**Hand-over after the visit to the regional water authorities' purchasing office**

They run public laboratories that test drinking water and want help at the sample counters: lifting filled bottles out of crates, uncapping them and setting vials into analysers, beside staff and without a fence. What they need is a six-axis collaborative robot arm. They buy by open tender, so every figure below will be checked on delivery.

- Payload 3 kg, gripper included, over a working range of 650 mm. Mounted on a bench, on a wall or under a shelf.
- At most 17 kg, so that one fitter can put it up.
- Every joint turns at least 140° to both sides of the stretched arm, at 120°/s or more.
- Returns to a taught point within 0.05 mm. Runs 16 hours a day.
- Counters are hosed down: IP66, no cables outside.
- ISO 10218-1 and ISO/TS 15066. It stops on touching someone and holds its pose when power fails. A trapped person can be freed without drive power.
- Staff teach it by hand and can see from across the room that it is live.
- The benches have a 150 mm square pad with four M6 threads on a 110 mm circle and, halfway between them, two 6 m6 dowels, 120 mm apart and 8 mm high.
- Tool face to ISO 9409-1-50-4-M6. Their grippers have an eight-pin M8 plug, draw 0.5 A at 24 V, and must not drop a bottle at a stop.
- Our control box is given: 48 V DC, 15 A at most, two stop channels, CAN.
- A failed joint is changed on site with hand tools.

Volume is 300 arms a year. Price decides half the tender points: a middle-priced product.

We have our own turning, milling, sheet-metal work, printing and assembly. Suppliers do mouldings, forgings, all common castings, extrusions, gears, grinding, heat treatment, coating, circuit boards and harnesses.

# The design

**What the stretched arm asks of its shoulder**

The hardest case is the arm held out level with 3 kg on it. I take the load's centre 50 mm ahead of the tool face. With link masses budgeted from the shoulder outward, the moment there is (4.8 × 0.146 + 2.75 × 0.46 + 1.5 × 0.54 + 1.5 × 0.60 + 0.7 × 0.67 + 3 × 0.73) × 9.81 = 62 Nm. The elbow carries about 28 Nm and the first wrist joint about 7 Nm. On a wall, the base joint takes the same moment plus the arm's sideways offset: √(62² + 13²) = 63 Nm.

**Folding past itself**

Every joint must turn 140° each way. If upper arm and forearm share one plane, they collide: at 140° their centrelines, 100 mm from the elbow, are 2 × 100 × sin 20° = 68 mm apart, while tubes of Ø90 and Ø81 need 85.5 mm. So I set the upper arm 116 mm to the side and bring the forearm back into the plane of the base axis. The tubes then pass with 30.5 mm between them, and the elbow turns well past 140° before the wrist comes to the upper arm.

For the wrist, three axes through one point would need a fork or a cranked housing to bring the last one back into line. Three equal joints, stepped by 110 mm, need neither. The reach is 292 + 248 + 110 = 650 mm.

**Two drives for six joints**

Backlash settles the gear. A planetary reducer with 3 arc minutes of play moves the tool by 0.57 mm at 650 mm, over ten times the target. I choose strain wave gears.

| | Base, shoulder, elbow | Wrist |
|---|---|---|
| Needed, held | 63 / 62 / 28 Nm | 7 Nm |
| Gear | size 20, 120:1 | size 14, 100:1 |
| Gear limit, mean / repeated peak | 64 / 113 Nm | 14 / 34 Nm |
| Motor through the gear | 0.95 × 120 × 0.7 = 80 Nm | 0.38 × 100 × 0.65 = 25 Nm |
| Speed at 3000 rpm | 150°/s | 180°/s |
| Brake at the output | 0.8 × 120 = 96 Nm | 0.35 × 100 = 35 Nm |

The elbow could use a middle size, but that means another casting die and another set of turned pieces. The small drive is too weak for it, so it gets the large one. A size 25 gear would give the shoulder more room, but it is Ø85: with 3 mm walls that is 91 mm before any screw has a place. I stay at Ø90, with a thin margin that is still open.

Each output runs in one crossed roller bearing, 40 × 65 × 10 or 30 × 55 × 10, because a single row takes tilt both ways. The bearing supplier still has to confirm its moment rating. The inner ring is clamped between a steel hub and a 7075 output flange. Eight M4 at 4 Nm press with about 40 kN. With bare metal at a friction of 0.15 the large joint slips at 128 Nm, close to its peak of 113. Diamond-coated shims at 0.4 raise that to 340 Nm.

A magnetic ring on the motor shaft and another on the output are read at 19 bits. One output count is 0.008 mm at 650 mm. The difference between the two rings, with motor current, also senses contact. This saves six torque sensors, at the cost of a coarser feel.

**Screws that nobody sees**

A joint must come off on site, yet outside screws would collect dirt. I put the screws for the next link in a ring outside the drive and reach them from under the cap, through holes in the housing. In the large joint the Ø5.5 heads on Ø76 pass the Ø70 drive with 0.25 mm to spare. Twelve M3 hold 12 × 2.5 kN × 0.15 × 0.038 m = 171 Nm. The gear stays closed throughout.

The housings are T-shaped shells, 900 a year of each size. Milling the large one starts from a 2.9 kg block, most of it chips. Pressure die casting needs a dearer tool and traps gas, which blisters in heat treatment. Gravity die casting in A356 with a sand core gives 3 mm walls and can be hardened. The elbow piece, 300 a year, doesn't repay a die, so it is sand cast with 4 mm walls. Base, caps, tubes and flanges are round and are turned.

The upper arm is a Ø90 tube, flush with its joints. One end is screwed from inside. The other can't be, because the joint closes it, so a coupling goes on the joint first and sixteen radial M3 clamp the tube onto it, under a rubber band. The forearm has eight.

**Water out, wires through**

Each output has a slim lip seal on hard-anodised aluminium, each neck an O-ring and each cap a flat gasket. The bus runs through a hardened steel tube in the middle of every joint, with an 11 or 9 mm bore, and a second lip seal keeps the gear's grease off the boards. Rubber grips hold the bunch at both ends, so it twists over about 115 mm (100 in the wrist) and never pulls on a crimp.

One Ø62 drive board serves both sizes. Six motors at full power would take 1260 W, or 26 A, so the controllers share 12 A. A second rail of 0.7 A feeds only brakes and gate drivers. Each stop channel cuts one of these two. A third rail of 0.6 A stays on for controllers, encoders, light and gripper, so a bottle stays held. To free someone, a 48 V battery goes on the second and third rails, and a brake lifts while both teach buttons are held.

Gears, motors, bearings, brakes, encoders, lip seals, O-rings and connectors are bought.

**Building it**

Each drive is built on the bench, pushed into its housing from the output end, run in and calibrated. The arm then grows from the base: joint, flange screws, tube, then the next joint with its coupling already on, and the finished tool head last. The base plate goes on after the base joint, whose lead is joined to the socket from below: from above, the socket lies 188 mm down. Bus plugs lie on top of the boards, so they are reached with only the cap off.

**Check against the brief**

- Payload and range: to be tested. By the budgeted masses, which the weighed links must confirm, the gears hold 3 kg at 650 mm with 2 Nm left of 64 on a bench or under a shelf and 1 Nm on a wall, so the load test is done there; the bearings' moment rating is still open. That holds for a load centred 50 mm ahead of the tool face. At 100 mm the wall case needs 65 Nm, more than the gear's limit. That limit is for the mean over the moves, in which rests don't count, so the controller refuses a programme that exceeds it. The laboratories must be asked how far ahead their load's centre lies.
- Mass: met, 15.6 kg in the model against 17.
- Travel: met, with 175° on four of the joints. The shoulder's drive could turn as far, but the elbow meets the base's foot at about 160°, and a wide bench top at 143°. The elbow's range is 160°, but with the wrist straight, the wrist's cap meets the upper arm at about 154°. Over a wide bench top the base's height decides. On a 78 mm base the shoulder is 136 mm up, and the elbow touches the bench with the shoulder some 108° from upright. For 140° the shoulder must stand above 292 × sin 50° + 45 = 269 mm, so the base is 220 mm high and the shoulder stands at 278. That costs about 0.5 kg and some reach at the counter: level with the bench top, √(650² − 278²) = 588 mm instead of 636.
- Speed: met for four joints, 150°/s at the slowest; not for all at full torque together. The elbow is as fast, but at 140° the wrist's cap is only (248 − 64) × sin 40° − 41 × cos 40° − 45 = 42 mm from the upper arm. The shoulder is as fast too, but at 140° the elbow is only 9 mm above the bench. Whether the limits that protect a hand there leave them 120°/s must still be checked.
- Repeatability, 16-hour duty and the harness's twisting life: to be tested. Thermistors guard the windings.
- IP66: to be tested, above all at the 2.5 mm wide output seals.
- No cables outside: met, apart from the supply lead and the gripper's.
- ISO 10218-1, ISO/TS 15066, stopping on contact and teaching by hand: to be tested. Without torque sensors, light touches are the doubt. The fold between wrist and upper arm can trap a hand, and so can the elbow above the bench and the wrist beside the base: with the upper arm level and the elbow at 140°, 292 − 248 × cos 40° − 41 − 45 = 16 mm are left there. In all three places the controller limits the speed and torque of elbow and shoulder, to values still to be found by measuring the squeeze against ISO/TS 15066.
- Holding without power: met, 96 Nm against 63 and 35 against 7.
- Freeing a person: to be tested. The battery has to be at hand, and once a brake lifts, someone must hold the arm's weight and push the joint against its gear. So a charged battery with a plug for the base socket comes with each arm and is kept beside it (it isn't in the parts list yet), and the bridge shorts a freed motor's windings, so that the arm sinks slowly instead of dropping on the trapped person. The second rail feeds the gate drivers for this. How fast the arm sinks, and how hard the joint is to push, must be measured.
- Visible state: to be tested across a room; the ring round the tool head is 4 mm wide and lit by 1 W.
- Bench: met, a Ø130 foot on the 150 mm pad, 68 mm from centre to the end of its socket, with four holes for M6 on Ø110 and slots for the dowels, 6.05 mm wide and 10 mm deep.
- Tool face: met in its nominal sizes, four M6 on Ø50, a Ø63 boss, a Ø31.5 recess and a Ø6 pin hole; the standard's fits for the last three aren't in the model yet and must be added. Gripper supply: met, 0.8 A at 24 V against 0.5, from an eight-pin M8 socket, kept on at a stop.
- Control box: current met, 12 + 0.7 + 0.6 = 13.3 A of 15, with both stop channels and CAN in use. The arm also counts on an uncut third output and a braking resistor in the box; whether it has them must be asked.
- Joint change on site: met for a joint that can still be turned, with hexagon keys, two of them long; the shoulder joint leaves the upper arm only after the elbow joint, and the base joint is changed with the arm off its bench, because its lead ends behind the base plate. The access holes stand over the flange screws only every 30° (60° in the wrist), so for a jammed joint another way to them must be worked out before release.
- Price: not costed. The base is turned from an 8 kg bar, most of it chips, so a sand casting has to be priced against it.

Two more weak points remain. There are no hard stops, so only software protects the harness: each joint still needs a stop that allows its full travel, or soft limits rated for safety. And I estimate that the upper arm's clamped end slips at 135 Nm of bending, but at 113 with the loosest fit, which is exactly the gear's repeated peak. So the controller holds the elbow to its motor's 80 Nm, which costs acceleration. That joint gets a test of its own.

The battery, the slow sinking, the stops or safe soft limits, the way to a jammed joint's screws and the controller's limits for base, shoulder and elbow hold up the arm's release until they are tested.

design.py (build123d, millimetres) builds the pieces and their assembly, and ends with product, the parts list, where each made piece names the folder of its shop programs. Its other words: bodies: what moves as one, the first standing still; joins: how the copies of a body hold; joints: a tree, each at 0 in the pose drawn; couples: gears, screws, belts and cables; cables: drawn only; order: each copy with the way it comes from, and how far; show: about six seconds of the product at work; stands: false if it is held, hung or bolted down; mounted: what a wall, door or bench holds; yearly: how many are made in a year; spec: the ratings, loads, sizes and flows of such a product; drives: what moves each axis; tools: tool points with their payload; unit: two parts of one bought reducer or screw; tolerances: datums, sizes and fits that matter, by piece. Part 1 of 3:

FILE: design.py
"""Six-axis collaborative arm: 3 kg payload, 650 mm working range, 15.6 kg, IP66."""

import math
from collections import namedtuple
from functools import cache
from types import SimpleNamespace

from build123d import *


# ---------------------------------------------------------------- the arm
UPPER_ARM, FOREARM = 292, 248
SHOULDER_ANGLE, ELBOW_ANGLE, WRIST_ANGLE = 25, -89, 33  # from the arm stretched upright
SWING, ELBOW_SWING = 175, 160  # each way from there; the elbow folds until the wrist comes to the shoulder, and the shoulder turns until the elbow comes to the foot, at about 160
PAYLOAD = 3

# ---------------------------------------------------------------- fits and fasteners
SLIP = 0.04  # off the shaft of a plain pilot
GEAR_FIT = 0.01  # off the shaft of every pilot that centres a member of the gear; those of one piece are cut in one holding, or from a collet
PRESS = 0.01  # on the journals of main and motor bearings and in the front bearing's seat; twice that on a cable tube
SEAT_PLAY, BOND_PLAY = 0.03, 0.02  # round an outer ring that slides or is bonded, and off the shaft in a bonded inner ring
PINCH = 0.3  # left open beside an inner ring, so that the screws clamp it even when it is 0.075 narrow and both depths are 0.05 off
SHIM_ROOM, SHIM_PROUD = 0.2, 0.04  # under the main bearing's outer ring; the shim is chosen to stand 0.03 to 0.05 proud of its room
FRICTION_SHIM = 0.15  # on both faces of the main bearing's inner ring, and under the cup
RUBBER_FIT, GRIP_FIT = 0.2, 0.5  # on the outside diameter of a seal and of a cable grip
EDGE = 0.4  # broken edge and lead-in
PITCH = {2: 0.4, 2.5: 0.45, 3: 0.5, 4: 0.7, 5: 0.8, 6: 1}
TAP_DRILL = {2: 1.6, 2.5: 2.05, 3: 2.5, 4: 3.3, 5: 4.2, 6: 5}
CLEARANCE = {2: 2.4, 2.5: 2.9, 3: 3.4, 4: 4.5, 5: 5.5, 6: 6.6}
HEAD = {2: 3.8, 2.5: 4.5, 3: 5.5, 4: 7, 5: 8.5}  # ISO 4762
KEY = {2: 1.5, 2.5: 2, 3: 2.5, 4: 3, 5: 4}
COUNTERBORE = {3: 6}
CORD, GLAND, GLAND_W = 1.5, 1.2, 2.1  # an O-ring and its room
FINE_CORD, FINE_GLAND, FINE_GLAND_W = 1, 0.8, 1.4
FACE_GLAND_W = 2  # of a groove in a flat face
DOWEL_D, DOWEL_L, DOWEL_HOLE, DOWEL_ANGLE = 3, 8, 4.5, 90
TIGHT, EASY = DOWEL_D - 0.02, DOWEL_D + 0.02  # reamed: a dowel is pressed into one piece and slides into the other

Screws = namedtuple("Screws", "m length pcd count first")  # a circle of screws; first: the angle of the first
Holes = namedtuple("Holes", "name places z up d depth kind extra mouth", defaults=("drill", None, 0))  # up: the way their mouths look; mouth: its chamfer

# ---------------------------------------------------------------- what both joint sizes share
# In a joint z = 0 is the seam at its output, +z runs to the cap and +x along the neck.
SEAM = 0.5  # running gap between two links
BLEND, NECK_STEP = 5, 0.5  # the neck is that much slimmer than the barrel
WALL, ELBOW_WALL, CORE_R = 3, 4, 3
RECESS, NECK_PLATE, FLANGE_TAP, LINK_TAP = 4, 8, 9, 11  # the face on every neck
FLANGE_Z, HUB_SEAT, SEAL_H = 3, -1.5, 2  # the back of the output flange, the floor of its hollow, and the section of its seal
COLLAR_ROOT, HOLLOW_ROOT = 3, 1.5  # radii at both ends of the flange's web, which the arm's weight bends to and fro
RETAINER_Z, RETAINER_SKIRT, RETAINER_SEAT, RETAINER_T, NOTCH_W = 3.5, 6.5, 9.5, 3, 8
MAIN_Z, MAIN_W = 7.3, 10
HUB_Z, CUP_Z, HUB_COLLAR = 10.5, 19.5, 5
FLANGE_TOP, GEAR_FRONT, HUB_SHOULDER, HUB_TOP = HUB_Z - PINCH, RETAINER_SEAT + RETAINER_T, MAIN_Z + MAIN_W + FRICTION_SHIM, CUP_Z - FRICTION_SHIM
MOUTH_Z, GEAR_PILOT, BOSS_Z, RIM_BOSS = 18.5, 5, 28, 11.5
CLAMP_T, CUP_WALL, GEAR_PLAY = 3, 0.5, 0.2
TUBE_COLLAR, TUBE_MOUTH, TUBE_EDGE, SEAL_LEAD_IN = 1.5, 0.8, 0.15, 2  # the lead-in is a cone of 14 degrees
RING_PILOT, COVER_PILOT, COVER_T, SPLINE_GRIP = 3, 4, 7, 11.3
CLIP_LAND, CLIP_GROOVE, CLIP_DEPTH, CLIP_T, CLIP_W, BEARING_LIP = 1.1, 0.7, 0.5, 0.65, 2, 1  # the front bearing lies between a retaining ring and a lip
SPLINE_DOWEL_L, SPLINE_DOWEL_HOLE, CAN_DOWEL_ANGLE = 16, 5.5, 105
CAM_PILOT, SEAL_COLLAR, TUBE_SEAL_W = 3, 7, 4
FRONT_W, COLLAR, CAN_PILOT, CAN_PILOT_WALL, PILOT_GAP, REAR_LIP, WASHER_GAP = 7, 1.7, 2, 1.5, 7, 1, 0.5
WINDING_GAP, STATOR_SHOULDER = 1, 0.5  # the least air between an end turn and any metal, and the stop in the can
CAN_SEAT_D, CAN_SEAT, CAN_FLAT, CAN_FLAT_H = 7, 3, 5, 5.5  # the seats of its screws, and the flat that lets the bus plug by
BRAKE_RECESS, BRAKE_T, LEAD_HOLE = 1, 13, 12
ENCODER_GAP, MOTOR_RING_T, HEAD_T, OUTPUT_RING_T, FOOT_OF_HEAD = 0.5, 2.5, 4, 2, 4.8
TAIL_FLANGE, TAIL_FLANGE_T = 1.5, 0.8  # of the encoder's bearing
BUS_D, SIGNAL_D, LEAD_D = 1.5, 1.9, 0.8  # 18 AWG in ETFE and a cable of four 28 AWG cores, both finely stranded for torsion; and 28 AWG
CAP_SEAT = 5
CAP_TOP, CAP_WALL, CAP_LIP, CAP_LIP_WALL, CAP_PLAY, SCALLOP_D, SCALLOP_ANGLE = 2, 2.5, 4, 1.5, 0.2, 20, 50
GASKET_T, GASKET_ROOM, GASKET_PLAY, RIM_LAND = 1, 0.8, 0.8, 1.2
GASKET_W, GASKET_EYE, GASKET_HOLE = 3.5, 6.4, 3.2  # squeezed by a fifth, it fills three quarters of its room
RIM_HOLES = 12  # a large cap can be clocked in steps of 30 degrees
PILLARS, PILLAR_AF, PILLAR_STUD = Screws(2.5, 26, 55, 3, 60), 4, 5
BOARD_D, BOARD_T, BOARD_SCREW, BOARD_FIX = 62, 1.6, 6, 2.7
GRIP_HOLE, GRIP_L, GRIP_COLLAR, GRIP_FUNNEL = 10, 5, 1, 1.5  # in the drive board and in the output flange
BUS_NOTCH_X, BUS_NOTCH_Y, BUS_NOTCH_R = 25, (-12, 9), 1.5  # in the board's rim: the neck's plugs come up through it
SOCKET_R, CENTRE_SOCKET_R, CENTRE_SIGNAL_R = 27.3, 24.5, 27.5  # to the rows of pins, and to the back of the signal socket
MOTOR_ANGLE, THERMISTOR_ANGLE, BRAKE_ANGLE, ENCODER_ANGLE = 90, 122, 155, 240  # sockets under the board
CENTRE_ANGLES, CENTRE_SIGNAL_ANGLE, EARTH_ANGLE = (200, 268), 234, 300  # sockets and earth lug on top of it
NECK_BUS_AT, NECK_SIGNAL_AT = (7.1, -2.2, 0), (19.3, 16.2, -50)  # on top as well: x, y and the way that the leads leave
LUG_D, LUG_T, LUG_L, LUG_BARREL, LUG_TURN = 5, 0.5, 10, 2.6, 10
PEG_D, PEG_AHEAD, PEG_ASIDE = 3, 4.32, 3.85  # of the lying Micro-Fit headers; the five-way one has two pegs
Plug = namedtuple("Plug", "ways pitch thick header mated")
NECK_PLUG, CENTRE_PLUG, MOTOR_PLUG = (Plug(ways, 3, 4.4, 10, 17) for ways in (5, 2, 3))  # Micro-Fit 3.0
SIGNAL_PLUG, BRAKE_PLUG, TOOL_BUS_PLUG = Plug(4, 1.25, 4.2, 4.3, 7.3), Plug(2, 2, 4.5, 6, 8), Plug(2, 2.5, 5.8, 7, 9.8)  # JST GH, PH and XH
ENCODER_PLUG, THERMISTOR_PLUG, TOOL_PLUG, LIGHT_PLUG = (Plug(ways, 1, 2.9, 4.3, 6.3) for ways in (8, 2, 12, 2))  # JST SH


class Size(SimpleNamespace):
    """One joint size, with the heights of its stack worked out from the output to the cap."""

    def __init__(s, **sizes):
        super().__init__(**sizes)
        s.rim_z, s.gasket = s.length - s.cap_h, s.d - 2 * RIM_LAND
        s.neck_d, s.seal = s.d - NECK_STEP, s.spigot + 2 * SEAL_H
        s.neck = Pos(s.neck_len, 0, s.neck_z) * Rot(0, 90, 0)
        s.access = s.flange_screws._replace(first=s.access_angle)
        s.clamp_z = CUP_Z + s.boss_t
        s.cover_z = s.ring_z + s.ring_w
        s.can_z = s.cover_z + COVER_T
        s.ring_seat = s.ring_z + SPLINE_GRIP
        s.recess_z = s.cover_z + COVER_PILOT + PINCH
        s.front_z = s.recess_z + CLIP_LAND + CLIP_GROOVE
        s.shaft_z = s.front_z - CAM_PILOT
        s.cam_z = s.ring_z - 0.5
        s.track_z = s.cam_z - SEAL_COLLAR
        s.rotor_z = s.front_z + FRONT_W + COLLAR
        s.winding_z = s.rotor_z + s.stack + s.end_turn
        s.floor_z = s.winding_z + WINDING_GAP
        s.brake_z = s.floor_z + s.floor
        s.rear_z = s.brake_z - REAR_LIP - WASHER_GAP - s.rear[2]
        s.can_top = s.brake_z + BRAKE_RECESS
        s.encoder_z = s.brake_z + BRAKE_T + ENCODER_GAP
        s.shaft_top = s.encoder_z + MOTOR_RING_T
        s.head_z, s.head = s.shaft_top + ENCODER_GAP, s.brake_screws.pcd + FOOT_OF_HEAD
        s.tube_top = s.head_z + HEAD_T + ENCODER_GAP + OUTPUT_RING_T
        s.board_z = s.can_top + PILLARS.length


LARGE = Size(
    name="Large", d=90, length=136, cap_h=22, cap_flat=77, cap_bevel=3.5, neck_z=58, neck_len=58, cap_screws=Screws(3, 25, 82, 4, 20),
    spigot=83, neck_hole=54, flange_screws=Screws(3, 14, 76, 12, 10), link_screws=Screws(4, 20, 64, 8, 22.5), access_d=6.5, access_angle=5,
    mouth=84.5, gear_seat=72, rim=75, mouth_screws=Screws(3, 16, 78, 12, 15.5), bearing_screws=Screws(2.5, 8, 78, 3, 25), mouth_dowel=55,
    main=(40, 65), hub_screws=Screws(4, 20, 33, 8, 0), hub_pins=Screws(DOWEL_D, DOWEL_L, 34, 2, 22.5),
    gear=20, ratio=120, boss=32, boss_bore=16, boss_t=3, clamp=34, cup=51, ring=70, ring_pilot=54, ring_z=41, ring_w=7.5,  # cup set size 20
    cup_screws=Screws(5, 14, 24, 8, 22.5), ring_screws=Screws(3, 20, 62, 12, 0), cam_screws=Screws(2.5, 16, 19.5, 4, 45),
    stator=60, stator_bore=38, stack=22, end_turn=4, winding_bore=44, rotor_seat=24, lead_r=26.5,
    shaft_bore=14, front=(25, 37, 7), rear=(20, 32, 7), square=18, journal=17,
    tube=13, tube_bore=11, tube_seal=26, tail=(12, 18, HEAD_T), bunch=3.2, grip=4, pairs=2,
    can=70, floor=6.5, can_screws=Screws(3, 45, 65, 4, 45), brake=50, brake_screws=Screws(2.5, 25, 44, 3, 60),
    rated=64, peak=113, speed=150)  # the gear's limits for mean and repeated peak torque; the motor gives 0.95 x 120 x 0.7 = 80
SMALL = Size(
    name="Small", d=82, length=120, cap_h=15, cap_flat=72, cap_bevel=2.5, neck_z=56, neck_len=54, cap_screws=Screws(3, 16, 74, 4, 45),
    spigot=75, neck_hole=44, flange_screws=Screws(3, 14, 68, 6, -1.5), link_screws=Screws(4, 20, 54, 8, 22.5), access_d=7.4, access_angle=30,
    mouth=76.5, gear_seat=64, rim=67, mouth_screws=Screws(3, 16, 70, 6, 0), bearing_screws=Screws(2.5, 8, 70, 3, 45), mouth_dowel=75,
    main=(30, 55), hub_screws=Screws(4, 20, 23, 4, 0), hub_pins=Screws(DOWEL_D, DOWEL_L, 24, 2, 45),
    gear=14, ratio=100, boss=23, boss_bore=11, boss_t=2.4, clamp=24.5, cup=35.6, ring=50, ring_pilot=38, ring_z=37, ring_w=6,  # cup set size 14
    cup_screws=Screws(3, 12, 17, 8, 22.5), ring_screws=Screws(3, 20, 44, 6, 0), cam_screws=Screws(2, 16, 16, 4, 45),
    stator=50, stator_bore=31, stack=13, end_turn=3.5, winding_bore=37, rotor_seat=19.5, lead_r=23,
    shaft_bore=12, front=(20, 32, 7), rear=(17, 26, 5), square=15, journal=14,
    tube=11, tube_bore=9, tube_seal=22, tail=(10, 15, HEAD_T), bunch=2.3, grip=3, pairs=1,
    can=60, floor=5.5, can_screws=Screws(3, 35, 55, 4, 45), brake=38, brake_screws=Screws(2.5, 25, 32, 3, 60),
    rated=14, peak=34, speed=180)  # the gear's limits; the motor gives 0.38 x 100 x 0.65 = 25
CAP_CLOCK = (30, 30, 60)  # of the three large caps, from the first hole in the rim

# ---------------------------------------------------------------- base
FOOT_D, FOOT_H, CONE_ANGLE, BASE_H, CONE_BLEND = 130, 16, 22, 220, 10  # so high that the elbow clears the bench with the shoulder at 140 degrees
CONE_TOP = FOOT_H + (FOOT_D - LARGE.d) / 2 / math.tan(math.radians(CONE_ANGLE))
FOOT_BOLTS = Screws(6, 25, 110, 4, 45)
POCKET_Z, POCKET_R, POCKET_ANGLE = 19, 7, 48
SLOT_W, SLOT_H, SLOT_R = 6.05, 10, 60  # for two dowels ISO 8734 6 m6 in the table
SLOT_LEAD_IN, SLOT_RELIEF = 0.5, 1  # the slot at the back reaches that much further in, so that the dowels' spacing is free
BASE_TURN = 45
BASE_FACE = Pos(0, 0, BASE_H) * Rot(0, 0, 10)  # turned so that its threads lie under the access holes of the joint
BASE_ROOM, PLATE_D, PLATE_T, PLATE_RECESS, PLATE_RING = 80, 99, 2, 4.2, 83
PLATE_SCREWS, PLATE_GROOVE = Screws(3, 8, 92, 8, 22.5), PLATE_RING + CORD
INLET_Z, INLET_X, INLET_M, INLET_PITCH, INLET_AF, INLET_SPOT = 32, 52, 16, 1.5, 19, 28  # the spot face takes a socket spanner

# ---------------------------------------------------------------- arm tubes and elbow
Link = namedtuple("Link", "name size d bore length radial_count")
ELBOW_NECK, ELBOW_ROOT = 58, 89
ELBOW_FACE = Rot(0, 0, -4)  # turned like the base's
UPPER = Link("Upper arm", LARGE, 90, 82, UPPER_ARM - 2 * LARGE.neck_len, 16)
LOWER = Link("Forearm", SMALL, 81, 73, FOREARM - ELBOW_NECK - SMALL.neck_len, 8)
BAND_W, BAND_T = 13, 1
BAND_STRETCH = 0.6  # a band is moulded that much smaller than its seat
LINK_FLANGE, COUPLING_L, COUPLING_WALL, COUPLING_GROOVE = 8, 20, 3.5, 14.5
SHOULDER_RELIEF = 0.2  # a tube's shoulder stands that far off the neck, so that only its spigot's face bears, under the screws
SEAL_STEP, MOUTH_L, MOUTH_CONE = 2, 9.5, 3  # past its screw holes a tube's bore narrows by a cone, and only there meets the O-ring
RADIAL_M, RADIAL_L, RADIAL_Z, RADIAL_SINK, RADIAL_TAP = 3, 10, 5.5, 6.8, 8  # under the bands
COUPLING_FIT = 0.01  # off a coupling's land, onto which the radial screws clamp the tube
ELBOW_PEAK = 80  # the controller holds the elbow to it, because with the loosest fit the upper arm's clamped end slips at 113
ELBOW_EXIT = Pos(ELBOW_NECK, 0, -LARGE.neck_z) * Rot(0, 90, 0)

# ---------------------------------------------------------------- tool flange; z = 0 is its seam, and the tool lies toward -z
LIGHT_Z, LIGHT_W, TOOL_L, TOOL_BOSS_H, TOOL_EDGE = -14, 4, 44, 6, 1
TOOL_BOSS, TOOL_RECESS, TOOL_RECESS_H, TOOL_PIN = 63, 31.5, 6, 6  # ISO 9409-1-50-4-M6
TOOL_SCREWS = Screws(6, 8, 50, 4, 45)  # ISO 9409-1-50-4-M6
TOOL_FACE = -TOOL_L - TOOL_BOSS_H
TOOL_SPIGOT, TOOL_PLAY, LIGHT_BORE, LIGHT_LIP, STRIP_W, STRIP_T = 68, 0.1, 72, 0.8, 3, 1.2
TOOL_ROOM, TOOL_PILOT, TOOL_PILOT_BORE, TOOL_LEDGE, TOOL_WELL, TOOL_FLOOR, TOOL_BOARD_D = 54, 3, 48, -22, 40, -41, 53
LIGHT_O_RING, LIGHT_GAP = 75, 0.1  # seals the back of the light ring, whose front is bonded
FLANGE_SCREWS, TOOL_BOARD_SCREWS = Screws(3, 14, 61, 6, 15), Screws(2.5, 6, 46, 4, 45)
TOOL_DOWEL = Screws(DOWEL_D, DOWEL_L, FLANGE_SCREWS.pcd, 1, 165)
FITTING_Z, FITTING_R, FITTING_M, FITTING_PITCH, FITTING_L, FITTING_HOLE = -32, 39, 10, 0.75, 6, 5
FITTING_AF, FITTING_SPOT = 12, 18  # the spot face takes a socket spanner
FITTING_ANGLES = (0, 30, -30)  # tool socket and two teaching buttons
STRIP_ANGLE, STRIP_NOTCH, TOOL_PLUG_X, TOOL_BUS_X, TOOL_SIGNAL_X, LIGHT_PLUG_R = 270, 3, 7.5, 1, -6.5, 10.5
RELIEF_R, RELIEF_W, RELIEF_H, RELIEF_ANGLE = 22.5, 8, 1, 48  # the ledge is cut back between the board's screws


# ================================================================ features
def outline(corners):
    """The (radius, z) points of a turned section from its corners (diameter, z, chamfer)."""
    points, out = [Vector(c[0] / 2, c[1]) for c in corners], []
    for k, corner in enumerate(corners):
        here, sides = points[k], (points[k - 1], points[(k + 1) % len(points)])
        out += [here + (side - here).normalized() * corner[2] for side in sides] if corner[2:] else [here]
    return [(p.X, p.Y) for p in out]


def section(corners, plane=Plane.XZ):
    with BuildSketch(plane) as sketch:
        Polygon(*outline(corners), align=None)
    return sketch.sketch


def ring(bore, outside, z0, z1, edge=None):
    """The corners of a plain ring."""
    return [(d, z, edge) if edge else (d, z) for d, z in ((bore, z0), (outside, z0), (outside, z1), (bore, z1))]


def polar(radius, angle):
    return radius * math.cos(math.radians(angle)), radius * math.sin(math.radians(angle))


def places(circle):
    return [polar(circle.pcd / 2, circle.first + 360 * k / circle.count) for k in range(circle.count)]


def tapped(name, circle, z, up, depth):
    """Threads of that depth, drilled four pitches deeper."""
    return Holes(name, places(circle), z, up, circle.m, depth, "tap", depth + 4 * PITCH[circle.m])


def tapped_through(name, circle, z, up, thickness):
    return Holes(name, places(circle), z, up, circle.m, thickness, "tap")


def cleared(name, circle, z, up, depth, sunk=None):
    """Clearance holes, counterbored if sunk."""
    return Holes(name, places(circle), z, up, CLEARANCE[circle.m], depth, "drill", sunk and (COUNTERBORE[circle.m], sunk))


def reamed(name, spots, z, up, d, depth=DOWEL_HOLE):
    return Holes(name, spots, z, up, d, depth, "ream", (round(d) - 0.2, depth + 0.6))


def dowel_hole(s, up, d):
    return reamed("dowel", [polar(s.link_screws.pcd / 2, DOWEL_ANGLE)], -RECESS, up, d)


def drill(groups, face=Location()):
    """Cuts groups of holes into the piece that is being built."""
    for h in groups:
        steps = [(h.d, h.depth)]
        if h.extra:
            steps.append((TAP_DRILL[h.d], h.extra) if h.kind == "tap" else h.extra)
        with Locations(*[face * Pos(x, y, h.z) * Rot(90 - 90 * h.up, 0, 0) for x, y in h.places]):
            for d, depth in steps:
                Cylinder(d / 2, depth, align=(Align.CENTER, Align.CENTER, Align.MAX), mode=Mode.SUBTRACT)
            if h.mouth:
                Cone(0, h.d / 2 + h.mouth, h.d / 2 + h.mouth, align=(Align.CENTER, Align.CENTER, Align.MAX), mode=Mode.SUBTRACT)


def turned(corners, holes=()):
    """A turned piece with its holes."""
    with BuildPart() as piece:
        revolve(section(corners), Axis.Z)
        drill(holes)
    return piece.part


def radial(angle, radius, z):
    """A face that looks outward."""
    return Rot(0, 0, angle) * Pos(radius, 0, z) * Rot(0, 90, 0)


# ---------------------------------------------------------------- the face that takes an output flange, a tube or a coupling
def recess_corners(s, bore=None):
    """From the mouth of the recess to its cable hole."""
    return [(s.spigot, 0, EDGE), (s.spigot, -RECESS), (bore or s.neck_hole, -RECESS, EDGE)]


def spigot_corners(s):
    """What goes into a recess, with the rebate for its O-ring."""
    rebate = s.spigot - 2 * FINE_GLAND
    return [(rebate, -RECESS, 0.3), (rebate, FINE_GLAND_W - RECESS), (s.spigot - SLIP, FINE_GLAND_W - RECESS, 0.3)]


def face_holes(s, *circles):
    depth = {"flange": FLANGE_TAP, "link": LINK_TAP}
    return [*(tapped("screws of the " + what, getattr(s, what + "_screws"), -RECESS, 1, depth[what]) for what in circles), dowel_hole(s, 1, EASY)]


def cut_face(s, face, *circles):
    back = -RECESS - NECK_PLATE - 1
    corners = [(0, 1), (s.spigot + 2 * EDGE, 1), (s.spigot + 2 * EDGE, 0), (s.spigot, -EDGE), *recess_corners(s)[1:], (s.neck_hole, back), (0, back)]
    revolve(section(corners, Plane(face * Plane.XZ.location)), Axis(face), mode=Mode.SUBTRACT)
    drill(face_holes(s, *circles), face)


# ================================================================ joint housings and caps
@cache
def housing_skin(s_name, stock=0):
    """Barrel and neck with their blend; stock lengthens the three ends."""
    s = SIZES[s_name]
    with BuildPart() as skin:
        with Locations((0, 0, SEAM - stock)):
            Cylinder(s.d / 2, s.rim_z - SEAM + 2 * stock, rotation=(0, 0, 180), align=(Align.CENTER, Align.CENTER, Align.MIN))
        with BuildSketch(Plane((0, 0, s.neck_z), (0, 0, 1), (1, 0, 0))):
            Circle(s.neck_d / 2)
        extrude(amount=s.neck_len + stock)
        fillet([e for e in skin.edges() if e.geom_type not in (GeomType.CIRCLE, GeomType.LINE)], BLEND)
    return skin.part


@cache
def housing_room(s_name, stock=0, reach=0):
    """The cored room, with stock on the two bores, and reaching past both ends."""
    s = SIZES[s_name]
    room, front, rear = s.d - 2 * WALL, s.gear_seat - 2 * stock, s.rim - 2 * stock
    boss_z, rim_z = BOSS_Z + (room - s.gear_seat) / 2, s.rim_z - RIM_BOSS - (room - s.rim) / 2
    with BuildPart() as core:
        with BuildSketch(Plane((0, 0, s.neck_z), (0, 0, 1), (1, 0, 0))):
            Circle(room / 2 - NECK_STEP)
        extrude(amount=s.neck_len - RECESS - NECK_PLATE)
        split(bisect_by=Plane.XY.offset(s.neck_z - s.neck_hole / 2 - 1.5), keep=Keep.TOP)
        far = core.faces().sort_by(Axis.X)[-1]
        fillet([*far.edges(), *core.faces().sort_by(Axis.Z)[0].edges().filter_by(Axis.X)], CORE_R)
        revolve(section([(0, -reach), (front, -reach), (front, BOSS_Z - stock), (room, boss_z), (room, rim_z), (rear, s.rim_z - RIM_BOSS + stock),
                         (rear, s.rim_z + reach), (0, s.rim_z + reach)], Plane((0, 0, 0), (-1, 0, 0), (0, 1, 0))), Axis.Z)
    return core.part


def rim_circle(s):
    return s.cap_screws._replace(count=RIM_HOLES) if s is LARGE else s.cap_screws


def mouth_dowel(s):
    return [polar(s.mouth_screws.pcd / 2, s.mouth_dowel)]


def mouth_holes(s):
    return [tapped("retainer screws", s.mouth_screws, MOUTH_Z, -1, 8), reamed("dowel", mouth_dowel(s), MOUTH_Z, -1, EASY)]


def rim_holes(s):
    return [tapped("cap screws", rim_circle(s), s.rim_z - GASKET_ROOM, 1, 8.5)]


def make_housing(s):
    """The access holes let the flange screws and their key down from under the cap, past the whole drive."""
    with BuildPart() as housing:
        add(housing_skin(s.name))
        chamfer(housing.edges().filter_by(GeomType.CIRCLE), EDGE)
        add(housing_room(s.name), mode=Mode.SUBTRACT)
        mouth = [(0, SEAM), (s.seal + 2 * EDGE, SEAM), (s.seal, SEAM + EDGE), (s.seal, FLANGE_Z), (s.mouth, FLANGE_Z), (s.mouth, MOUTH_Z), (s.gear_seat + 2 * EDGE, MOUTH_Z),
                 (s.gear_seat - 2 * EDGE, MOUTH_Z + 2 * EDGE), (0, MOUTH_Z + 2 * EDGE)]
        revolve(section(mouth), Axis.Z, mode=Mode.SUBTRACT)
        revolve(section(ring(0, s.gasket, s.rim_z - GASKET_ROOM, s.rim_z)), Axis.Z, mode=Mode.SUBTRACT)
        cut_face(s, s.neck, "flange", "link")
        drill([Holes("access", places(s.access), s.rim_z, 1, s.access_d, s.rim_z - MOUTH_Z), *mouth_holes(s), *rim_holes(s)])
    return housing.part


def cap_section(s):
    lip, room = s.rim - CAP_PLAY, s.rim - 2 * CAP_LIP_WALL
    return [(room, s.rim_z - CAP_LIP), (lip, s.rim_z - CAP_LIP, 0.6), (lip, s.rim_z), (s.d, s.rim_z, EDGE), (s.d, s.length - s.cap_bevel),
            (s.cap_flat, s.length), (0, s.length), (0, s.length - CAP_TOP), (room, s.length - CAP_TOP)]


def cap_holes(s):
    return [cleared("cap screws", s.cap_screws, s.length, 1, s.cap_h, CAP_SEAT)]


def scallops(s):
    """Where the wall is hollowed between the screws: the radius and first angle of the arc, bottom and top."""
    return s.d / 2 - CAP_WALL - SCALLOP_D / 2, s.cap_screws.first + 45 - SCALLOP_ANGLE / 2, s.rim_z + 2, s.length - CAP_WALL - s.cap_bevel / 2


def make_cap(s):
    radius, first, bottom, top = scallops(s)
    with BuildPart() as cap:
        revolve(section(cap_section(s)), Axis.Z)
        with BuildSketch(Plane.XY.offset(bottom)):
            for k in range(s.cap_screws.count):
                SlotArc(Edge.make_circle(radius, start_angle=first + 90 * k, end_angle=first + 90 * k + SCALLOP_ANGLE), SCALLOP_D)
        extrude(amount=top - bottom, mode=Mode.SUBTRACT)
        drill(cap_holes(s))
    return cap.part


def gasket_sizes(s):
    """Bore and outside of its band."""
    return s.gasket - GASKET_PLAY - 2 * GASKET_W, s.gasket - GASKET_PLAY


def make_gasket(s):
    """A narrow band with an eye at each thread of the rim, which seals that hole off from the inside."""
    bore, outside = gasket_sizes(s)
    with BuildPart() as gasket:
        with BuildSketch():
            Circle(outside / 2)
            Circle(bore / 2, mode=Mode.SUBTRACT)
            with Locations(*places(rim_circle(s))):
                Circle(GASKET_EYE / 2)
            Circle(outside / 2, mode=Mode.INTERSECT)
            with Locations(*places(s.cap_screws)):
                Circle(GASKET_HOLE / 2, mode=Mode.SUBTRACT)
        extrude(amount=GASKET_T)
    return gasket.part


# ================================================================ output side of a joint
def race(s):
    """The shoulder that bears on the main bearing's inner ring, and the relief that clears that ring."""
    return s.main[0] + HUB_COLLAR, s.main[1] - 9


def output_flange_roots(s):
    """Diameter, z and radius of the corner at its collar and of that in its hollow."""
    return (race(s)[0], FLANGE_Z, COLLAR_ROOT), (s.link_screws.pcd - 7, HUB_SEAT, HOLLOW_ROOT)


def output_flange_section(s):
    (collar, *_), (hollow, *_) = output_flange_roots(s)
    bore, land, pilot = s.boss_bore + 4, s.spigot - SLIP, s.main[0] - GEAR_FIT
    shoulder, web = MAIN_Z - FRICTION_SHIM, HUB_SEAT + GRIP_L
    return [(GRIP_HOLE, HUB_SEAT, EDGE), (hollow, HUB_SEAT), (hollow, -RECESS, EDGE), *spigot_corners(s), (land, FLANGE_Z, 0.6), (collar, FLANGE_Z), (collar, shoulder), (pilot, shoulder),
            (pilot, FLANGE_TOP, EDGE), (bore, FLANGE_TOP, EDGE), (bore, web), (GRIP_HOLE, web, EDGE)]


def output_flange_holes(s):
    return [cleared("hub screws", s.hub_screws, HUB_SEAT, -1, FLANGE_TOP - HUB_SEAT), cleared("flange screws", s.flange_screws, -RECESS, -1, RECESS + FLANGE_Z),
            dowel_hole(s, -1, TIGHT), reamed("hub dowels", places(s.hub_pins), FLANGE_TOP, 1, EASY)]


def make_output_flange(s):
    with BuildPart() as flange:
        revolve(section(output_flange_section(s)), Axis.Z)
        for d, z, radius in output_flange_roots(s):
            fillet(flange.edges().filter_by(GeomType.CIRCLE).sort_by_distance((d / 2, 0, z))[0], radius)
        drill(output_flange_holes(s))
    return flange.part


def hub_section(s, stock=0):
    """Journal and bore are ground."""
    bore, journal, collar = s.boss_bore - 2 * stock, s.main[0] + PRESS + 2 * stock, race(s)[0]
    return [(bore, HUB_Z, EDGE), (journal, HUB_Z, EDGE), (journal, HUB_SHOULDER), (collar, HUB_SHOULDER), (collar, HUB_TOP, EDGE), (bore, HUB_TOP, EDGE)]


def hub_holes(s):
    return [*(tapped_through(what + " screws", getattr(s, what + "_screws"), HUB_TOP, 1, HUB_TOP - HUB_Z) for what in ("hub", "cup")), reamed("hub dowels", places(s.hub_pins), HUB_Z, -1, TIGHT)]


def make_hub(s):
    return turned(hub_section(s), hub_holes(s))


def notch_r(s):
    """To the centre of a notch's round end."""
    return s.access.pcd / 2 + 0.5


def notched(s, corners, holes):
    """A turned piece with a notch in its rim under each access hole."""
    with BuildPart() as piece:
        revolve(section(corners), Axis.Z)
        with BuildSketch():
            with PolarLocations(notch_r(s) + NOTCH_W / 2, s.access.count, s.access.first):
                SlotCenterToCenter(NOTCH_W, NOTCH_W)
        extrude(amount=MOUTH_Z + GEAR_PILOT, mode=Mode.SUBTRACT)
        drill(holes)
    return piece.part


def retainer_section(s):
    """Its rim is screwed hard against the gear housing, and that against the casting. The shim bends its lip just enough to clamp the outer ring: large 6.5 to 9 kN, small 4 to 6."""
    lip, skirt, seat, shoulder = 2 * notch_r(s) - NOTCH_W - 0.2, s.mouth_screws.pcd - COUNTERBORE[3], s.main[1] + SEAT_PLAY, MAIN_Z - SHIM_ROOM
    return [(race(s)[1], RETAINER_Z, EDGE), (lip, RETAINER_Z, EDGE), (lip, RETAINER_SKIRT), (skirt, RETAINER_SKIRT, 0.2), (skirt, RETAINER_SEAT), (s.mouth - 0.4, RETAINER_SEAT),
            (s.mouth - 0.4, GEAR_FRONT, 0.2), (seat, GEAR_FRONT, EDGE), (seat, shoulder), (race(s)[1], shoulder)]


def retainer_holes(s):
    return [cleared(name, circle, GEAR_FRONT, 1, RETAINER_T) for name, circle in (("retainer screws", s.mouth_screws), ("bearing screws", s.bearing_screws))]


def make_retainer(s):
    return notched(s, retainer_section(s), retainer_holes(s))


def spline_dowel(s):
    """Between the first two screws."""
    return [polar(s.ring_screws.pcd / 2, 180 / s.ring_screws.count)]


def gear_housing_section(s):
    bearing, seat, body, relief = s.main[1] + GEAR_FIT, s.gear_seat - SLIP, s.ring_screws.pcd + 6, race(s)[1]
    return [(bearing, GEAR_FRONT, EDGE), (s.mouth - 0.4, GEAR_FRONT, 0.2), (s.mouth - 0.4, MOUTH_Z, EDGE), (seat, MOUTH_Z), (seat, MOUTH_Z + GEAR_PILOT, 0.6), (body, MOUTH_Z + GEAR_PILOT),
            (body, s.ring_z, EDGE), (s.ring_pilot, s.ring_z, EDGE), (s.ring_pilot, CUP_Z + 1), (relief, CUP_Z + 1), (relief, MAIN_Z + MAIN_W), (bearing, MAIN_Z + MAIN_W)]


def gear_housing_holes(s):
    flange = MOUTH_Z - GEAR_FRONT
    return [cleared("retainer screws", s.mouth_screws, GEAR_FRONT, -1, flange), tapped_through("bearing screws", s.bearing_screws, GEAR_FRONT, -1, flange),
            tapped("spline screws", s.ring_screws, s.ring_z, 1, 10), reamed("spline dowel", spline_dowel(s), s.ring_z, 1, TIGHT, SPLINE_DOWEL_HOLE),
            reamed("housing dowel", mouth_dowel(s), MOUTH_Z, 1, TIGHT, DOWEL_L / 2)]


def make_gear_housing(s):
    return notched(s, gear_housing_section(s), gear_housing_holes(s))


def cup_clamp_section(s):
    bore, top = s.boss_bore + 0.1, s.clamp_z + CLAMP_T
    return [(bore, s.clamp_z, 0.3), (s.clamp, s.clamp_z, (s.clamp - s.boss) / 2), (s.clamp, top, 0.2), (bore, top, 0.2)]


def cup_clamp_holes(s):
    return [cleared("cup screws", s.cup_screws, s.clamp_z + CLAMP_T, 1, CLAMP_T)]


def make_cup_clamp(s):
    return turned(cup_clamp_section(s), cup_clamp_holes(s))


def tube_rounds(s):
    """Diameter, start and end of what is ground on a cable tube: its seat in the hub, the flexspline's pilot, the seal's track and the encoder's journal."""
    seat_end, pilot_end, track_end = CUP_Z - 1, s.clamp_z + CLAMP_T - 1, s.shaft_top - SEAL_LEAD_IN
    steps = [(s.boss_bore - GEAR_FIT, seat_end, pilot_end), (s.tube - GEAR_FIT, pilot_end, track_end)] if s.tube < s.boss_bore else [(s.tube - GEAR_FIT, seat_end, track_end)]
    return [(s.boss_bore + 2 * PRESS, HUB_Z, seat_end), *steps, (s.tail[0] - BOND_PLAY, s.shaft_top, s.tube_top)]


def cable_tube_section(s, stock=0):
    """The seal passes the journal untouched and opens on a cone. The tube is hardened to 48 HRC for its lip to run on."""
    collar, front = s.boss_bore + TUBE_COLLAR, HUB_Z - TUBE_COLLAR
    outside = [(d + 2 * stock, z) for d, *ends in tube_rounds(s) for z in ends]
    return [(s.tube_bore, front, TUBE_MOUTH), (collar, front), (collar, HUB_Z), *outside[:-1], (*outside[-1], TUBE_EDGE + stock), (s.tube_bore, s.tube_top, TUBE_EDGE)]


def make_cable_tube(s):
    return turned(cable_tube_section(s))


# ================================================================ motor side of a joint
def can_dowel(s):
    return [polar(s.can_screws.pcd / 2, CAN_DOWEL_ANGLE)]


def clip_groove(s):
    """Its root and its two flanks."""
    return s.front[1] + 2 * CLIP_DEPTH, s.front_z - CLIP_GROOVE, s.front_z


def gear_cover_section(s):
    """The pilot on its back enters the stator's bore in the can. The front bearing goes in from the gear's side, against the lip, and a retaining ring shuts it in."""
    groove, lip, boss, seat = s.ring_pilot + 2 * FINE_GLAND, s.front[1] - 3, cover_hollow(s)[0], s.front[1] - PRESS
    pilot, top, stop, (root, near, far) = s.stator - GEAR_FIT, s.can_z + CAN_PILOT, s.front_z + FRONT_W, clip_groove(s)
    return [(groove, s.cover_z), (s.can, s.cover_z, 0.2), (s.can, s.can_z, 0.2), (pilot, s.can_z), (pilot, top, 0.2), (boss, top),
            (boss, stop + BEARING_LIP, EDGE), (lip, stop + BEARING_LIP, 0.2), (lip, stop), (seat, stop), (seat, far), (root, far), (root, near), (seat, near), (seat, s.recess_z, 0.3),
            (s.ring_pilot, s.recess_z), (s.ring_pilot, s.cover_z + FINE_GLAND_W, 0.2), (groove, s.cover_z + FINE_GLAND_W)]


def gear_cover_holes(s):
    top, on_pilot = s.can_z + CAN_PILOT, s.ring_screws._replace(pcd=s.stator - CAN_PILOT_WALL)
    return [Holes("gaps in the pilot", places(on_pilot), top, 1, PILOT_GAP, CAN_PILOT, "flat"),
            cleared("spline screws", s.ring_screws, top, 1, top - s.cover_z)._replace(extra=(COUNTERBORE[3] + 0.2, top - s.ring_seat)),
            tapped_through("can screws", s.can_screws, s.can_z, 1, COVER_T), reamed("can dowel", can_dowel(s), s.can_z, 1, TIGHT, DOWEL_L / 2),
            reamed("spline dowel", spline_dowel(s), s.cover_z, -1, EASY, 5)]


def cover_hollow(s):
    """The room for the winding's end inside the pilot: bore, outside, floor and top."""
    return s.winding_bore - 2 * WINDING_GAP, s.stator - 2 * CAN_PILOT_WALL, s.can_z, s.can_z + CAN_PILOT


def make_gear_cover(s):
    with BuildPart() as cover:
        revolve(section(gear_cover_section(s)), Axis.Z)
        revolve(section(ring(*cover_hollow(s))), Axis.Z, mode=Mode.SUBTRACT)
        drill(gear_cover_holes(s))
    return cover.part


def journals(s):
    """Diameter, start and end of each."""
    return (s.front[0] + PRESS, s.shaft_z, s.front_z + FRONT_W), (s.rear[0] + PRESS, s.rear_z, s.rear_z + s.rear[2])


def shaft_section(s):
    collar, seat, drive = s.front[0] + 3, s.rotor_seat - SLIP, s.rear[0] - 0.2
    (front, _, front_end), (rear, _, rear_end) = journals(s)
    return [(s.shaft_bore, s.shaft_z, 0.2), (front, s.shaft_z, 0.3), (front, front_end), (collar, front_end), (collar, s.rotor_z), (seat, s.rotor_z),
            (seat, s.rear_z, 0.3), (rear, s.rear_z), (rear, rear_end), (drive, rear_end + EDGE), (drive, s.encoder_z, 0.3), (s.journal - SLIP, s.encoder_z),
            (s.journal - SLIP, s.shaft_top, 0.3), (s.shaft_bore, s.shaft_top, 0.2)]


def shaft_holes(s):
    return [tapped("wave generator screws", s.cam_screws, s.shaft_z, -1, s.cam_z + s.cam_screws.length - s.shaft_z + 1)]


def make_shaft(s):
    with BuildPart() as shaft:
        revolve(section(shaft_section(s)), Axis.Z)
        with BuildSketch(Plane.XY.offset(s.brake_z)):  # the square that drives the brake disc
            Circle(s.rear[0])
            Rectangle(s.square, s.square, mode=Mode.SUBTRACT)
        extrude(amount=s.encoder_z - s.brake_z, mode=Mode.SUBTRACT)
        drill(shaft_holes(s))
    return shaft.part


def can_section(s):
    lip, seat, room = s.rear[1] - 4, s.brake_z - REAR_LIP, s.stator - 2 * STATOR_SHOULDER
    return [(s.stator, s.can_z, 0.3), (s.can, s.can_z, 0.2), (s.can, s.can_top, EDGE), (s.brake, s.can_top, 0.3), (s.brake, s.brake_z), (lip, s.brake_z), (lip, seat),
            (s.rear[1] + SEAT_PLAY, seat), (s.rear[1] + SEAT_PLAY, s.floor_z, EDGE), (room, s.floor_z), (room, s.rotor_z + s.stack), (s.stator, s.rotor_z + s.stack)]


def can_holes(s):
    return [cleared("can screws", s.can_screws, s.can_top, 1, s.can_top - s.can_z)._replace(extra=(CAN_SEAT_D, CAN_SEAT)), tapped_through("brake screws", s.brake_screws, s.brake_z, 1, s.floor),
            tapped("pillars", PILLARS, s.can_top, 1, PILLAR_STUD + 1)._replace(extra=PILLAR_STUD + 1.8), reamed("can dowel", can_dowel(s), s.can_z, -1, EASY),
            Holes("motor leads", [polar(s.lead_r, MOTOR_ANGLE)], s.can_top, 1, LEAD_HOLE, s.can_top - s.floor_z + 0.5, "flat")]


def make_can(s):
    with BuildPart() as can:
        revolve(section(can_section(s)), Axis.Z)
        with Locations((s.can / 2 - CAN_FLAT, 0, s.can_top)):
            Box(CAN_FLAT, s.can, CAN_FLAT_H, align=(Align.MIN, Align.CENTER, Align.MAX), mode=Mode.SUBTRACT)
        drill(can_holes(s))
    return can.part


def drive_board_outline():
    low, high = BUS_NOTCH_Y
    with BuildSketch() as board:
        Circle(BOARD_D / 2)
        with Locations((BUS_NOTCH_X, low)):
            RectangleRounded(BOARD_D / 2, high - low, BUS_NOTCH_R, align=(Align.MIN, Align.MIN), mode=Mode.SUBTRACT)
    return board.sketch


def make_drive_board():
    x, y, _ = NECK_BUS_AT
    pegs = [*(polar(CENTRE_SOCKET_R - PEG_AHEAD, angle) for angle in CENTRE_ANGLES), *((x + PEG_AHEAD, y + side * PEG_ASIDE) for side in (-1, 1))]
    outline_face = drive_board_outline()
    with BuildPart() as board:
        extrude(outline_face, BOARD_T)
        drill([Holes(name, spots, BOARD_T, 1, d, BOARD_T) for name, spots, d in (("grip", [(0, 0)], GRIP_HOLE), ("screws", places(PILLARS), BOARD_FIX), ("pegs", pegs, PEG_D))])
    return board.part


# ================================================================ base
def base_section():
    """The cone runs into foot and collar by two arcs, which are added afterwards."""
    face = [(c[0], BASE_H + c[1], *c[2:]) for c in recess_corners(LARGE)]
    ceiling = BASE_H - RECESS - NECK_PLATE
    return [(PLATE_D + 0.5, 0, EDGE), (FOOT_D, 0, EDGE), (FOOT_D, FOOT_H), (LARGE.d, CONE_TOP), (LARGE.d, BASE_H, EDGE), *face, (LARGE.neck_hole, ceiling, EDGE),
            (BASE_ROOM, ceiling), (BASE_ROOM, PLATE_RECESS, EDGE), (PLATE_D + 0.5, PLATE_RECESS)]


def base_holes():
    return [cleared("table bolts", FOOT_BOLTS, 0, -1, POCKET_Z), tapped("plate screws", PLATE_SCREWS, PLATE_RECESS, -1, 7.5)]


def slot_ends():
    """The side of each dowel slot, and how far out the centre of its round end lies."""
    return (-1, SLOT_R), (1, SLOT_R - SLOT_RELIEF)


def make_base():
    with BuildPart() as base:
        revolve(section(base_section()), Axis.Z)
        fillet(base.faces().filter_by(GeomType.CONE).sort_by(SortBy.AREA)[-1].edges().filter_by(GeomType.CIRCLE), CONE_BLEND)
        tip, reach = FOOT_BOLTS.pcd / 2 - POCKET_R / math.sin(math.radians(POCKET_ANGLE)), FOOT_D / 4
        with BuildSketch(mode=Mode.PRIVATE) as vee:
            half = reach * math.tan(math.radians(POCKET_ANGLE))
            Polygon((tip, 0), (tip + reach, -half), (tip + reach, half), align=None)
            fillet(vee.vertices().sort_by(Axis.X)[0], POCKET_R)
        with BuildSketch(Plane.XY.offset(POCKET_Z)):
            with PolarLocations(0, FOOT_BOLTS.count, FOOT_BOLTS.first):
                add(vee.sketch)
        extrude(amount=BASE_H, mode=Mode.SUBTRACT)
        for width, depth, taper in ((SLOT_W, SLOT_H, 0), (SLOT_W + 2 * SLOT_LEAD_IN, SLOT_LEAD_IN, 45)):
            with BuildSketch():
                for side, end in slot_ends():
                    SlotCenterPoint((0, side * FOOT_D / 2), (0, side * end), width)
            extrude(amount=depth, taper=taper, mode=Mode.SUBTRACT)
        revolve(section(ring(PLATE_GROOVE - FACE_GLAND_W, PLATE_GROOVE + FACE_GLAND_W, PLATE_RECESS, PLATE_RECESS + GLAND)), Axis.Z, mode=Mode.SUBTRACT)
        drill([Holes("inlet", [(0, 0)], 0, 1, INLET_M, INLET_X - BASE_ROOM / 2 + 2), Holes("spot face", [(0, 0)], 15, 1, INLET_SPOT, 15)], radial(0, INLET_X, INLET_Z))
        drill(base_holes())
        drill(face_holes(LARGE, "flange"), BASE_FACE)
    return base.part


def make_base_plate():
    with BuildPart() as plate:
        with BuildSketch():
            Circle(PLATE_D / 2)
            with Locations(*places(PLATE_SCREWS)):
                Circle(CLEARANCE[PLATE_SCREWS.m] / 2, mode=Mode.SUBTRACT)
        extrude(amount=PLATE_T)
    return plate.part


# ================================================================ tubes, couplings, bands and elbow
def flange_bore(link):
    return link.size.link_screws.pcd - 10


def radial_screws(link, diameter, z):
    """Evenly spaced, and half a step off the neck screws."""
    step = 360 / link.radial_count
    first = link.size.link_screws.first - step / 2
    return [radial(first + k * step, diameter / 2, z) for k in range(link.radial_count)]


def tube_section(link):
    seat, bore, sealed, step = link.d - 2 * BAND_T, flange_bore(link), link.bore - SEAL_STEP, link.length - MOUTH_L
    return [(bore, -RECESS, EDGE), *spigot_corners(link.size), (link.size.spigot - SLIP, SHOULDER_RELIEF), (link.d, SHOULDER_RELIEF, 0.2), (link.d, link.length - BAND_W),
            (seat, link.length - BAND_W), (seat, link.length, 0.2), (link.bore, link.length, 1), (link.bore, step), (sealed, step - MOUTH_CONE), (sealed, LINK_FLANGE), (bore, LINK_FLANGE, EDGE)]


def link_holes(link):
    return [cleared("neck screws", link.size.link_screws, -RECESS, -1, RECESS + LINK_FLANGE), dowel_hole(link.size, -1, TIGHT)]


def make_tube(link):
    with BuildPart() as tube:
        revolve(section(tube_section(link)), Axis.Z)
        drill(link_holes(link))
        with Locations(*radial_screws(link, link.d, link.length - RADIAL_Z)):
            CounterSinkHole(CLEARANCE[RADIAL_M] / 2, RADIAL_SINK / 2 + BAND_T, depth=6, counter_sink_angle=90)
    return tube.part


def coupling_section(link):
    sealed, bore, step = link.bore - SEAL_STEP, flange_bore(link), MOUTH_L - 0.5
    fit, nose, root, skirt = link.bore - COUPLING_FIT, sealed - SLIP, sealed - 2 * GLAND, sealed - 2 * COUPLING_WALL
    groove = [(nose, COUPLING_GROOVE), (root, COUPLING_GROOVE), (root, COUPLING_GROOVE + GLAND_W), (nose, COUPLING_GROOVE + GLAND_W)]
    return [(bore, -RECESS, EDGE), *spigot_corners(link.size), (link.size.spigot - SLIP, 0), (fit, 0), (fit, step, EDGE), (nose, step), *groove, (nose, COUPLING_L, 0.6),
            (skirt, COUPLING_L, EDGE), (skirt, LINK_FLANGE), (bore, LINK_FLANGE, EDGE)]


def coupling_ring(link):
    """The bore of its O-ring."""
    return link.bore - SEAL_STEP - 2 * CORD


def make_coupling(link):
    with BuildPart() as coupling:
        revolve(section(coupling_section(link)), Axis.Z)
        drill(link_holes(link))
        for face in radial_screws(link, link.bore, RADIAL_Z):
            drill([Holes("tube screws", [(0, 0)], 0, 1, RADIAL_M, RADIAL_TAP, "tap", RADIAL_TAP + 1.5)], face)
    return coupling.part


def make_band(link):
    return turned(ring(link.d - 2 * BAND_T - BAND_STRETCH, link.d, 0, BAND_W))

def elbow_body(wall=0, stock=0):
    """A barrel with a tapering neck; with wall, the room inside it. Its back is a dome."""
    inset = (RECESS + NECK_PLATE) * bool(wall) - stock
    r, root, end = LARGE.d / 2 - wall, ELBOW_ROOT / 2 - wall, LOWER.d / 2 - wall
    with BuildPart() as body:
        with BuildSketch(Plane((0, 0, 0), (-1, 0, 0), (0, 1, 0))):
            with BuildLine():
                Polyline((0, -LARGE.neck_z - r), (0, -inset), (r, -inset), (r, -LARGE.neck_z))
                RadiusArc((r, -LARGE.neck_z), (0, -LARGE.neck_z - r), r)
            make_face()
        revolve(axis=Axis.Z)
        with Locations(Plane((0, 0, -LARGE.neck_z), (0, 0, 1), (1, 0, 0))):
            length = ELBOW_NECK - inset
            Cone(root, root + (end - root) * length / ELBOW_NECK, length, align=(Align.CENTER, Align.CENTER, Align.MIN))
        ends = [e for f in body.faces().filter_by(GeomType.PLANE) for e in f.edges()]
        if wall:
            fillet(ends, 1.5)
        else:
            cone = body.faces().filter_by(GeomType.CONE)[0]
            fillet([e for e in cone.edges() if e not in ends and e.geom_type != GeomType.LINE], BLEND)
    return body.part


def make_elbow():
    with BuildPart() as elbow:
        add(elbow_body())
        chamfer([e for f in elbow.faces().filter_by(GeomType.PLANE) for e in f.edges()], EDGE)
        add(elbow_body(ELBOW_WALL), mode=Mode.SUBTRACT)
        cut_face(LARGE, ELBOW_FACE, "flange")
        cut_face(SMALL, ELBOW_EXIT, "link")
    return elbow.part


# ================================================================ tool flange
def cut_strip_notch():
    """The way for the strip's leads, through tool flange and pilot."""
    with BuildSketch(Plane.XY.offset(LIGHT_Z)) as notch:
        with PolarLocations(TOOL_SPIGOT / 2, 1, STRIP_ANGLE):
            Rectangle(TOOL_SPIGOT - TOOL_WELL, STRIP_NOTCH)
    extrude(notch.sketch, amount=-TOOL_PILOT, mode=Mode.SUBTRACT)


def flange_base_section():
    pilot, end = TOOL_ROOM - SLIP, LIGHT_Z - TOOL_PILOT
    return [(pilot, LIGHT_Z), (SMALL.d, LIGHT_Z, 0.2), (SMALL.d, 0, EDGE), *recess_corners(SMALL, TOOL_PILOT_BORE), (TOOL_PILOT_BORE, end, EDGE), (pilot, end, EDGE)]


def flange_base_holes():
    web = -RECESS - LIGHT_Z
    return [tapped_through("screws of the flange", SMALL.flange_screws, -RECESS, 1, web), cleared("tool flange screws", FLANGE_SCREWS, -RECESS, 1, web, FLANGE_SCREWS.m + 0.2),
            dowel_hole(SMALL, 1, EASY), reamed("tool dowel", places(TOOL_DOWEL), LIGHT_Z, -1, EASY)]


def make_flange_base():
    middle = LIGHT_O_RING + CORD
    with BuildPart() as base:
        revolve(section(flange_base_section()), Axis.Z)
        revolve(section(ring(middle - FACE_GLAND_W, middle + FACE_GLAND_W, LIGHT_Z, LIGHT_Z + GLAND - LIGHT_GAP)), Axis.Z, mode=Mode.SUBTRACT)
        cut_strip_notch()
        drill(flange_base_holes())
    return base.part


def light_ring_section():
    low, high = LIGHT_Z - LIGHT_W, LIGHT_Z - LIGHT_GAP
    return [(TOOL_SPIGOT + 0.1, low, 0.3), (SMALL.d, low), (SMALL.d, high), (LIGHT_BORE, high), (LIGHT_BORE, low + LIGHT_LIP), (TOOL_SPIGOT + 0.1, low + LIGHT_LIP)]


def make_light_ring():
    return turned(light_ring_section())


def tool_flange_section():
    spigot, recess, shoulder = TOOL_SPIGOT - TOOL_PLAY, TOOL_FACE + TOOL_RECESS_H, LIGHT_Z - LIGHT_W
    return [(0, recess), (TOOL_RECESS, recess), (TOOL_RECESS, TOOL_FACE, 0.5), (TOOL_BOSS, TOOL_FACE, TOOL_EDGE), (TOOL_BOSS, -TOOL_L), (SMALL.d, -TOOL_L, TOOL_EDGE),
            (SMALL.d, shoulder, 0.2), (spigot, shoulder), (spigot, LIGHT_Z, 0.3), (TOOL_ROOM, LIGHT_Z, EDGE), (TOOL_ROOM, TOOL_LEDGE), (TOOL_WELL, TOOL_LEDGE, EDGE),
            (TOOL_WELL, TOOL_FLOOR), (0, TOOL_FLOOR)]


def tool_flange_holes():
    in_face = tapped("tool screws", TOOL_SCREWS, TOOL_FACE, -1, TOOL_SCREWS.length), reamed("tool pin", [polar(TOOL_SCREWS.pcd / 2, 90)], TOOL_FACE, -1, TOOL_PIN, 7)
    return [*(holes._replace(mouth=EDGE) for holes in in_face),
            tapped("flange screws", FLANGE_SCREWS, LIGHT_Z, 1, 8.5), reamed("tool dowel", places(TOOL_DOWEL), LIGHT_Z, 1, TIGHT, DOWEL_L / 2),
            tapped("board screws", TOOL_BOARD_SCREWS, TOOL_LEDGE, 1, 5.5)]


def fitting_holes():
    """For the socket or a button: spot face, thread, its run-out and the way for the leads."""
    middle, thread = [(0, 0)], FITTING_L + 1.5
    return [Holes("spot face", middle, 4, 1, FITTING_SPOT, 4), Holes("thread", middle, 0, 1, FITTING_M, thread), Holes("run-out", middle, 0, 1, FITTING_M - FITTING_PITCH, thread + 1.5),
            Holes("leads", middle, 0, 1, FITTING_HOLE, FITTING_R - TOOL_WELL / 2 + 1)]


def reliefs():
    """The first and last angle of each."""
    return [(90 * k - RELIEF_ANGLE / 2, 90 * k + RELIEF_ANGLE / 2) for k in range(TOOL_BOARD_SCREWS.count)]


def make_tool_flange():
    with BuildPart() as flange:
        revolve(section(tool_flange_section()), Axis.Z)
        with BuildSketch(Plane.XY.offset(TOOL_LEDGE)):
            for first, last in reliefs():
                SlotArc(Edge.make_circle(RELIEF_R, start_angle=first, end_angle=last), RELIEF_W)
        extrude(amount=-RELIEF_H, mode=Mode.SUBTRACT)
        drill(tool_flange_holes())
        for angle in FITTING_ANGLES:
            drill(fitting_holes(), radial(angle, FITTING_R, FITTING_Z))
        cut_strip_notch()
    return flange.part


def make_tool_board():
    return turned(ring(0, TOOL_BOARD_D, 0, BOARD_T), [Holes("screws", places(TOOL_BOARD_SCREWS), BOARD_T, 1, BOARD_FIX, BOARD_T)])


# ================================================================ bought parts
def socket_screw(m, length, head, key, key_depth, top=None):
    with BuildPart() as screw:
        revolve(section([(0, -length), (m, -length, 0.12 * m), *head, (0, head[-1][1])]), Axis.Z)
        with BuildSketch(Plane.XY.offset(head[-1][1])):
            RegularPolygon(key / 2, 6, major_radius=False)
        extrude(amount=-key_depth, mode=Mode.SUBTRACT)
    return screw.part


@cache
def make_cap_screw(m, length):
    return socket_screw(m, length, [(m, 0), (HEAD[m], 0), (HEAD[m], m, 0.1 * m)], KEY[m], 0.55 * m)


def make_button_screw(m, length):  # ISO 7380
    return socket_screw(m, length, [(m, 0), (1.9 * m, 0), (1.9 * m, 0.08 * m), (1.73 * m, 0.22 * m), (0.85 * m, 0.55 * m)], 2, 1)


def make_countersunk_screw(m, length):  # ISO 10642
    return socket_screw(m, length, [(m, -0.62 * m), (2.24 * m, 0)], 2, 1.1)


def make_dowel(length=DOWEL_L):
    return turned([(0, 0), (DOWEL_D, 0, 0.3), (DOWEL_D, length, 0.3), (0, length)])


def make_o_ring(bore, cord=CORD):
    with BuildPart() as o_ring:
        Torus((bore + cord) / 2, cord / 2)
    return o_ring.part


def raceway(land, width):
    """The groove of an inner ring, in which the rolling elements hold the outer one."""
    return [(land, 0.3 * width), (land - 0.2 * width, width / 2), (land, 0.7 * width)]


def make_inner_ring(bore, outside, width, share=0.32, edge=0.3):
    land = bore + share * (outside - bore)
    return turned([(bore, 0, edge), (land, 0), *raceway(land, width), (land, width), (bore, width, edge)])


def make_outer_ring(bore, outside, width, share=0.32, edge=0.3):
    """The rolling elements and their seals, which lie back from both faces, are drawn in one with it."""
    land, race_d = bore + share * (outside - bore) + 0.1, outside - 0.32 * (outside - bore)
    return turned([(land, 0.3), (race_d, 0.3), (race_d, 0), (outside, 0, edge), (outside, width, edge), (race_d, width), (race_d, width - 0.3), (land, width - 0.3), *raceway(land, width)[::-1]])


def make_tail_outer_ring(s):
    """The encoder's bearing has a flange, which stops it in the read head."""
    with BuildPart() as outer:
        add(make_outer_ring(*s.tail, edge=0.15))
        revolve(section(ring(s.tail[1] - 1, s.tail[1] + TAIL_FLANGE, HEAD_T - TAIL_FLANGE_T, HEAD_T)), Axis.Z)
    return outer.part


def make_bearing_shim(s):
    """Drawn as thick as it is before the retainer is screwed down."""
    return turned(ring(race(s)[1] + 1, s.main[1] - EDGE, MAIN_Z - SHIM_ROOM - SHIM_PROUD, MAIN_Z))


def make_friction_shim(s):
    """The joint's torque passes from hub to inner ring to flange through two of these, fitted dry. With a friction of 0.4 the hub screws hold 340 Nm (small: 130), three times the peak."""
    return turned(ring(s.main[0] + EDGE, race(s)[0], 0, FRICTION_SHIM))
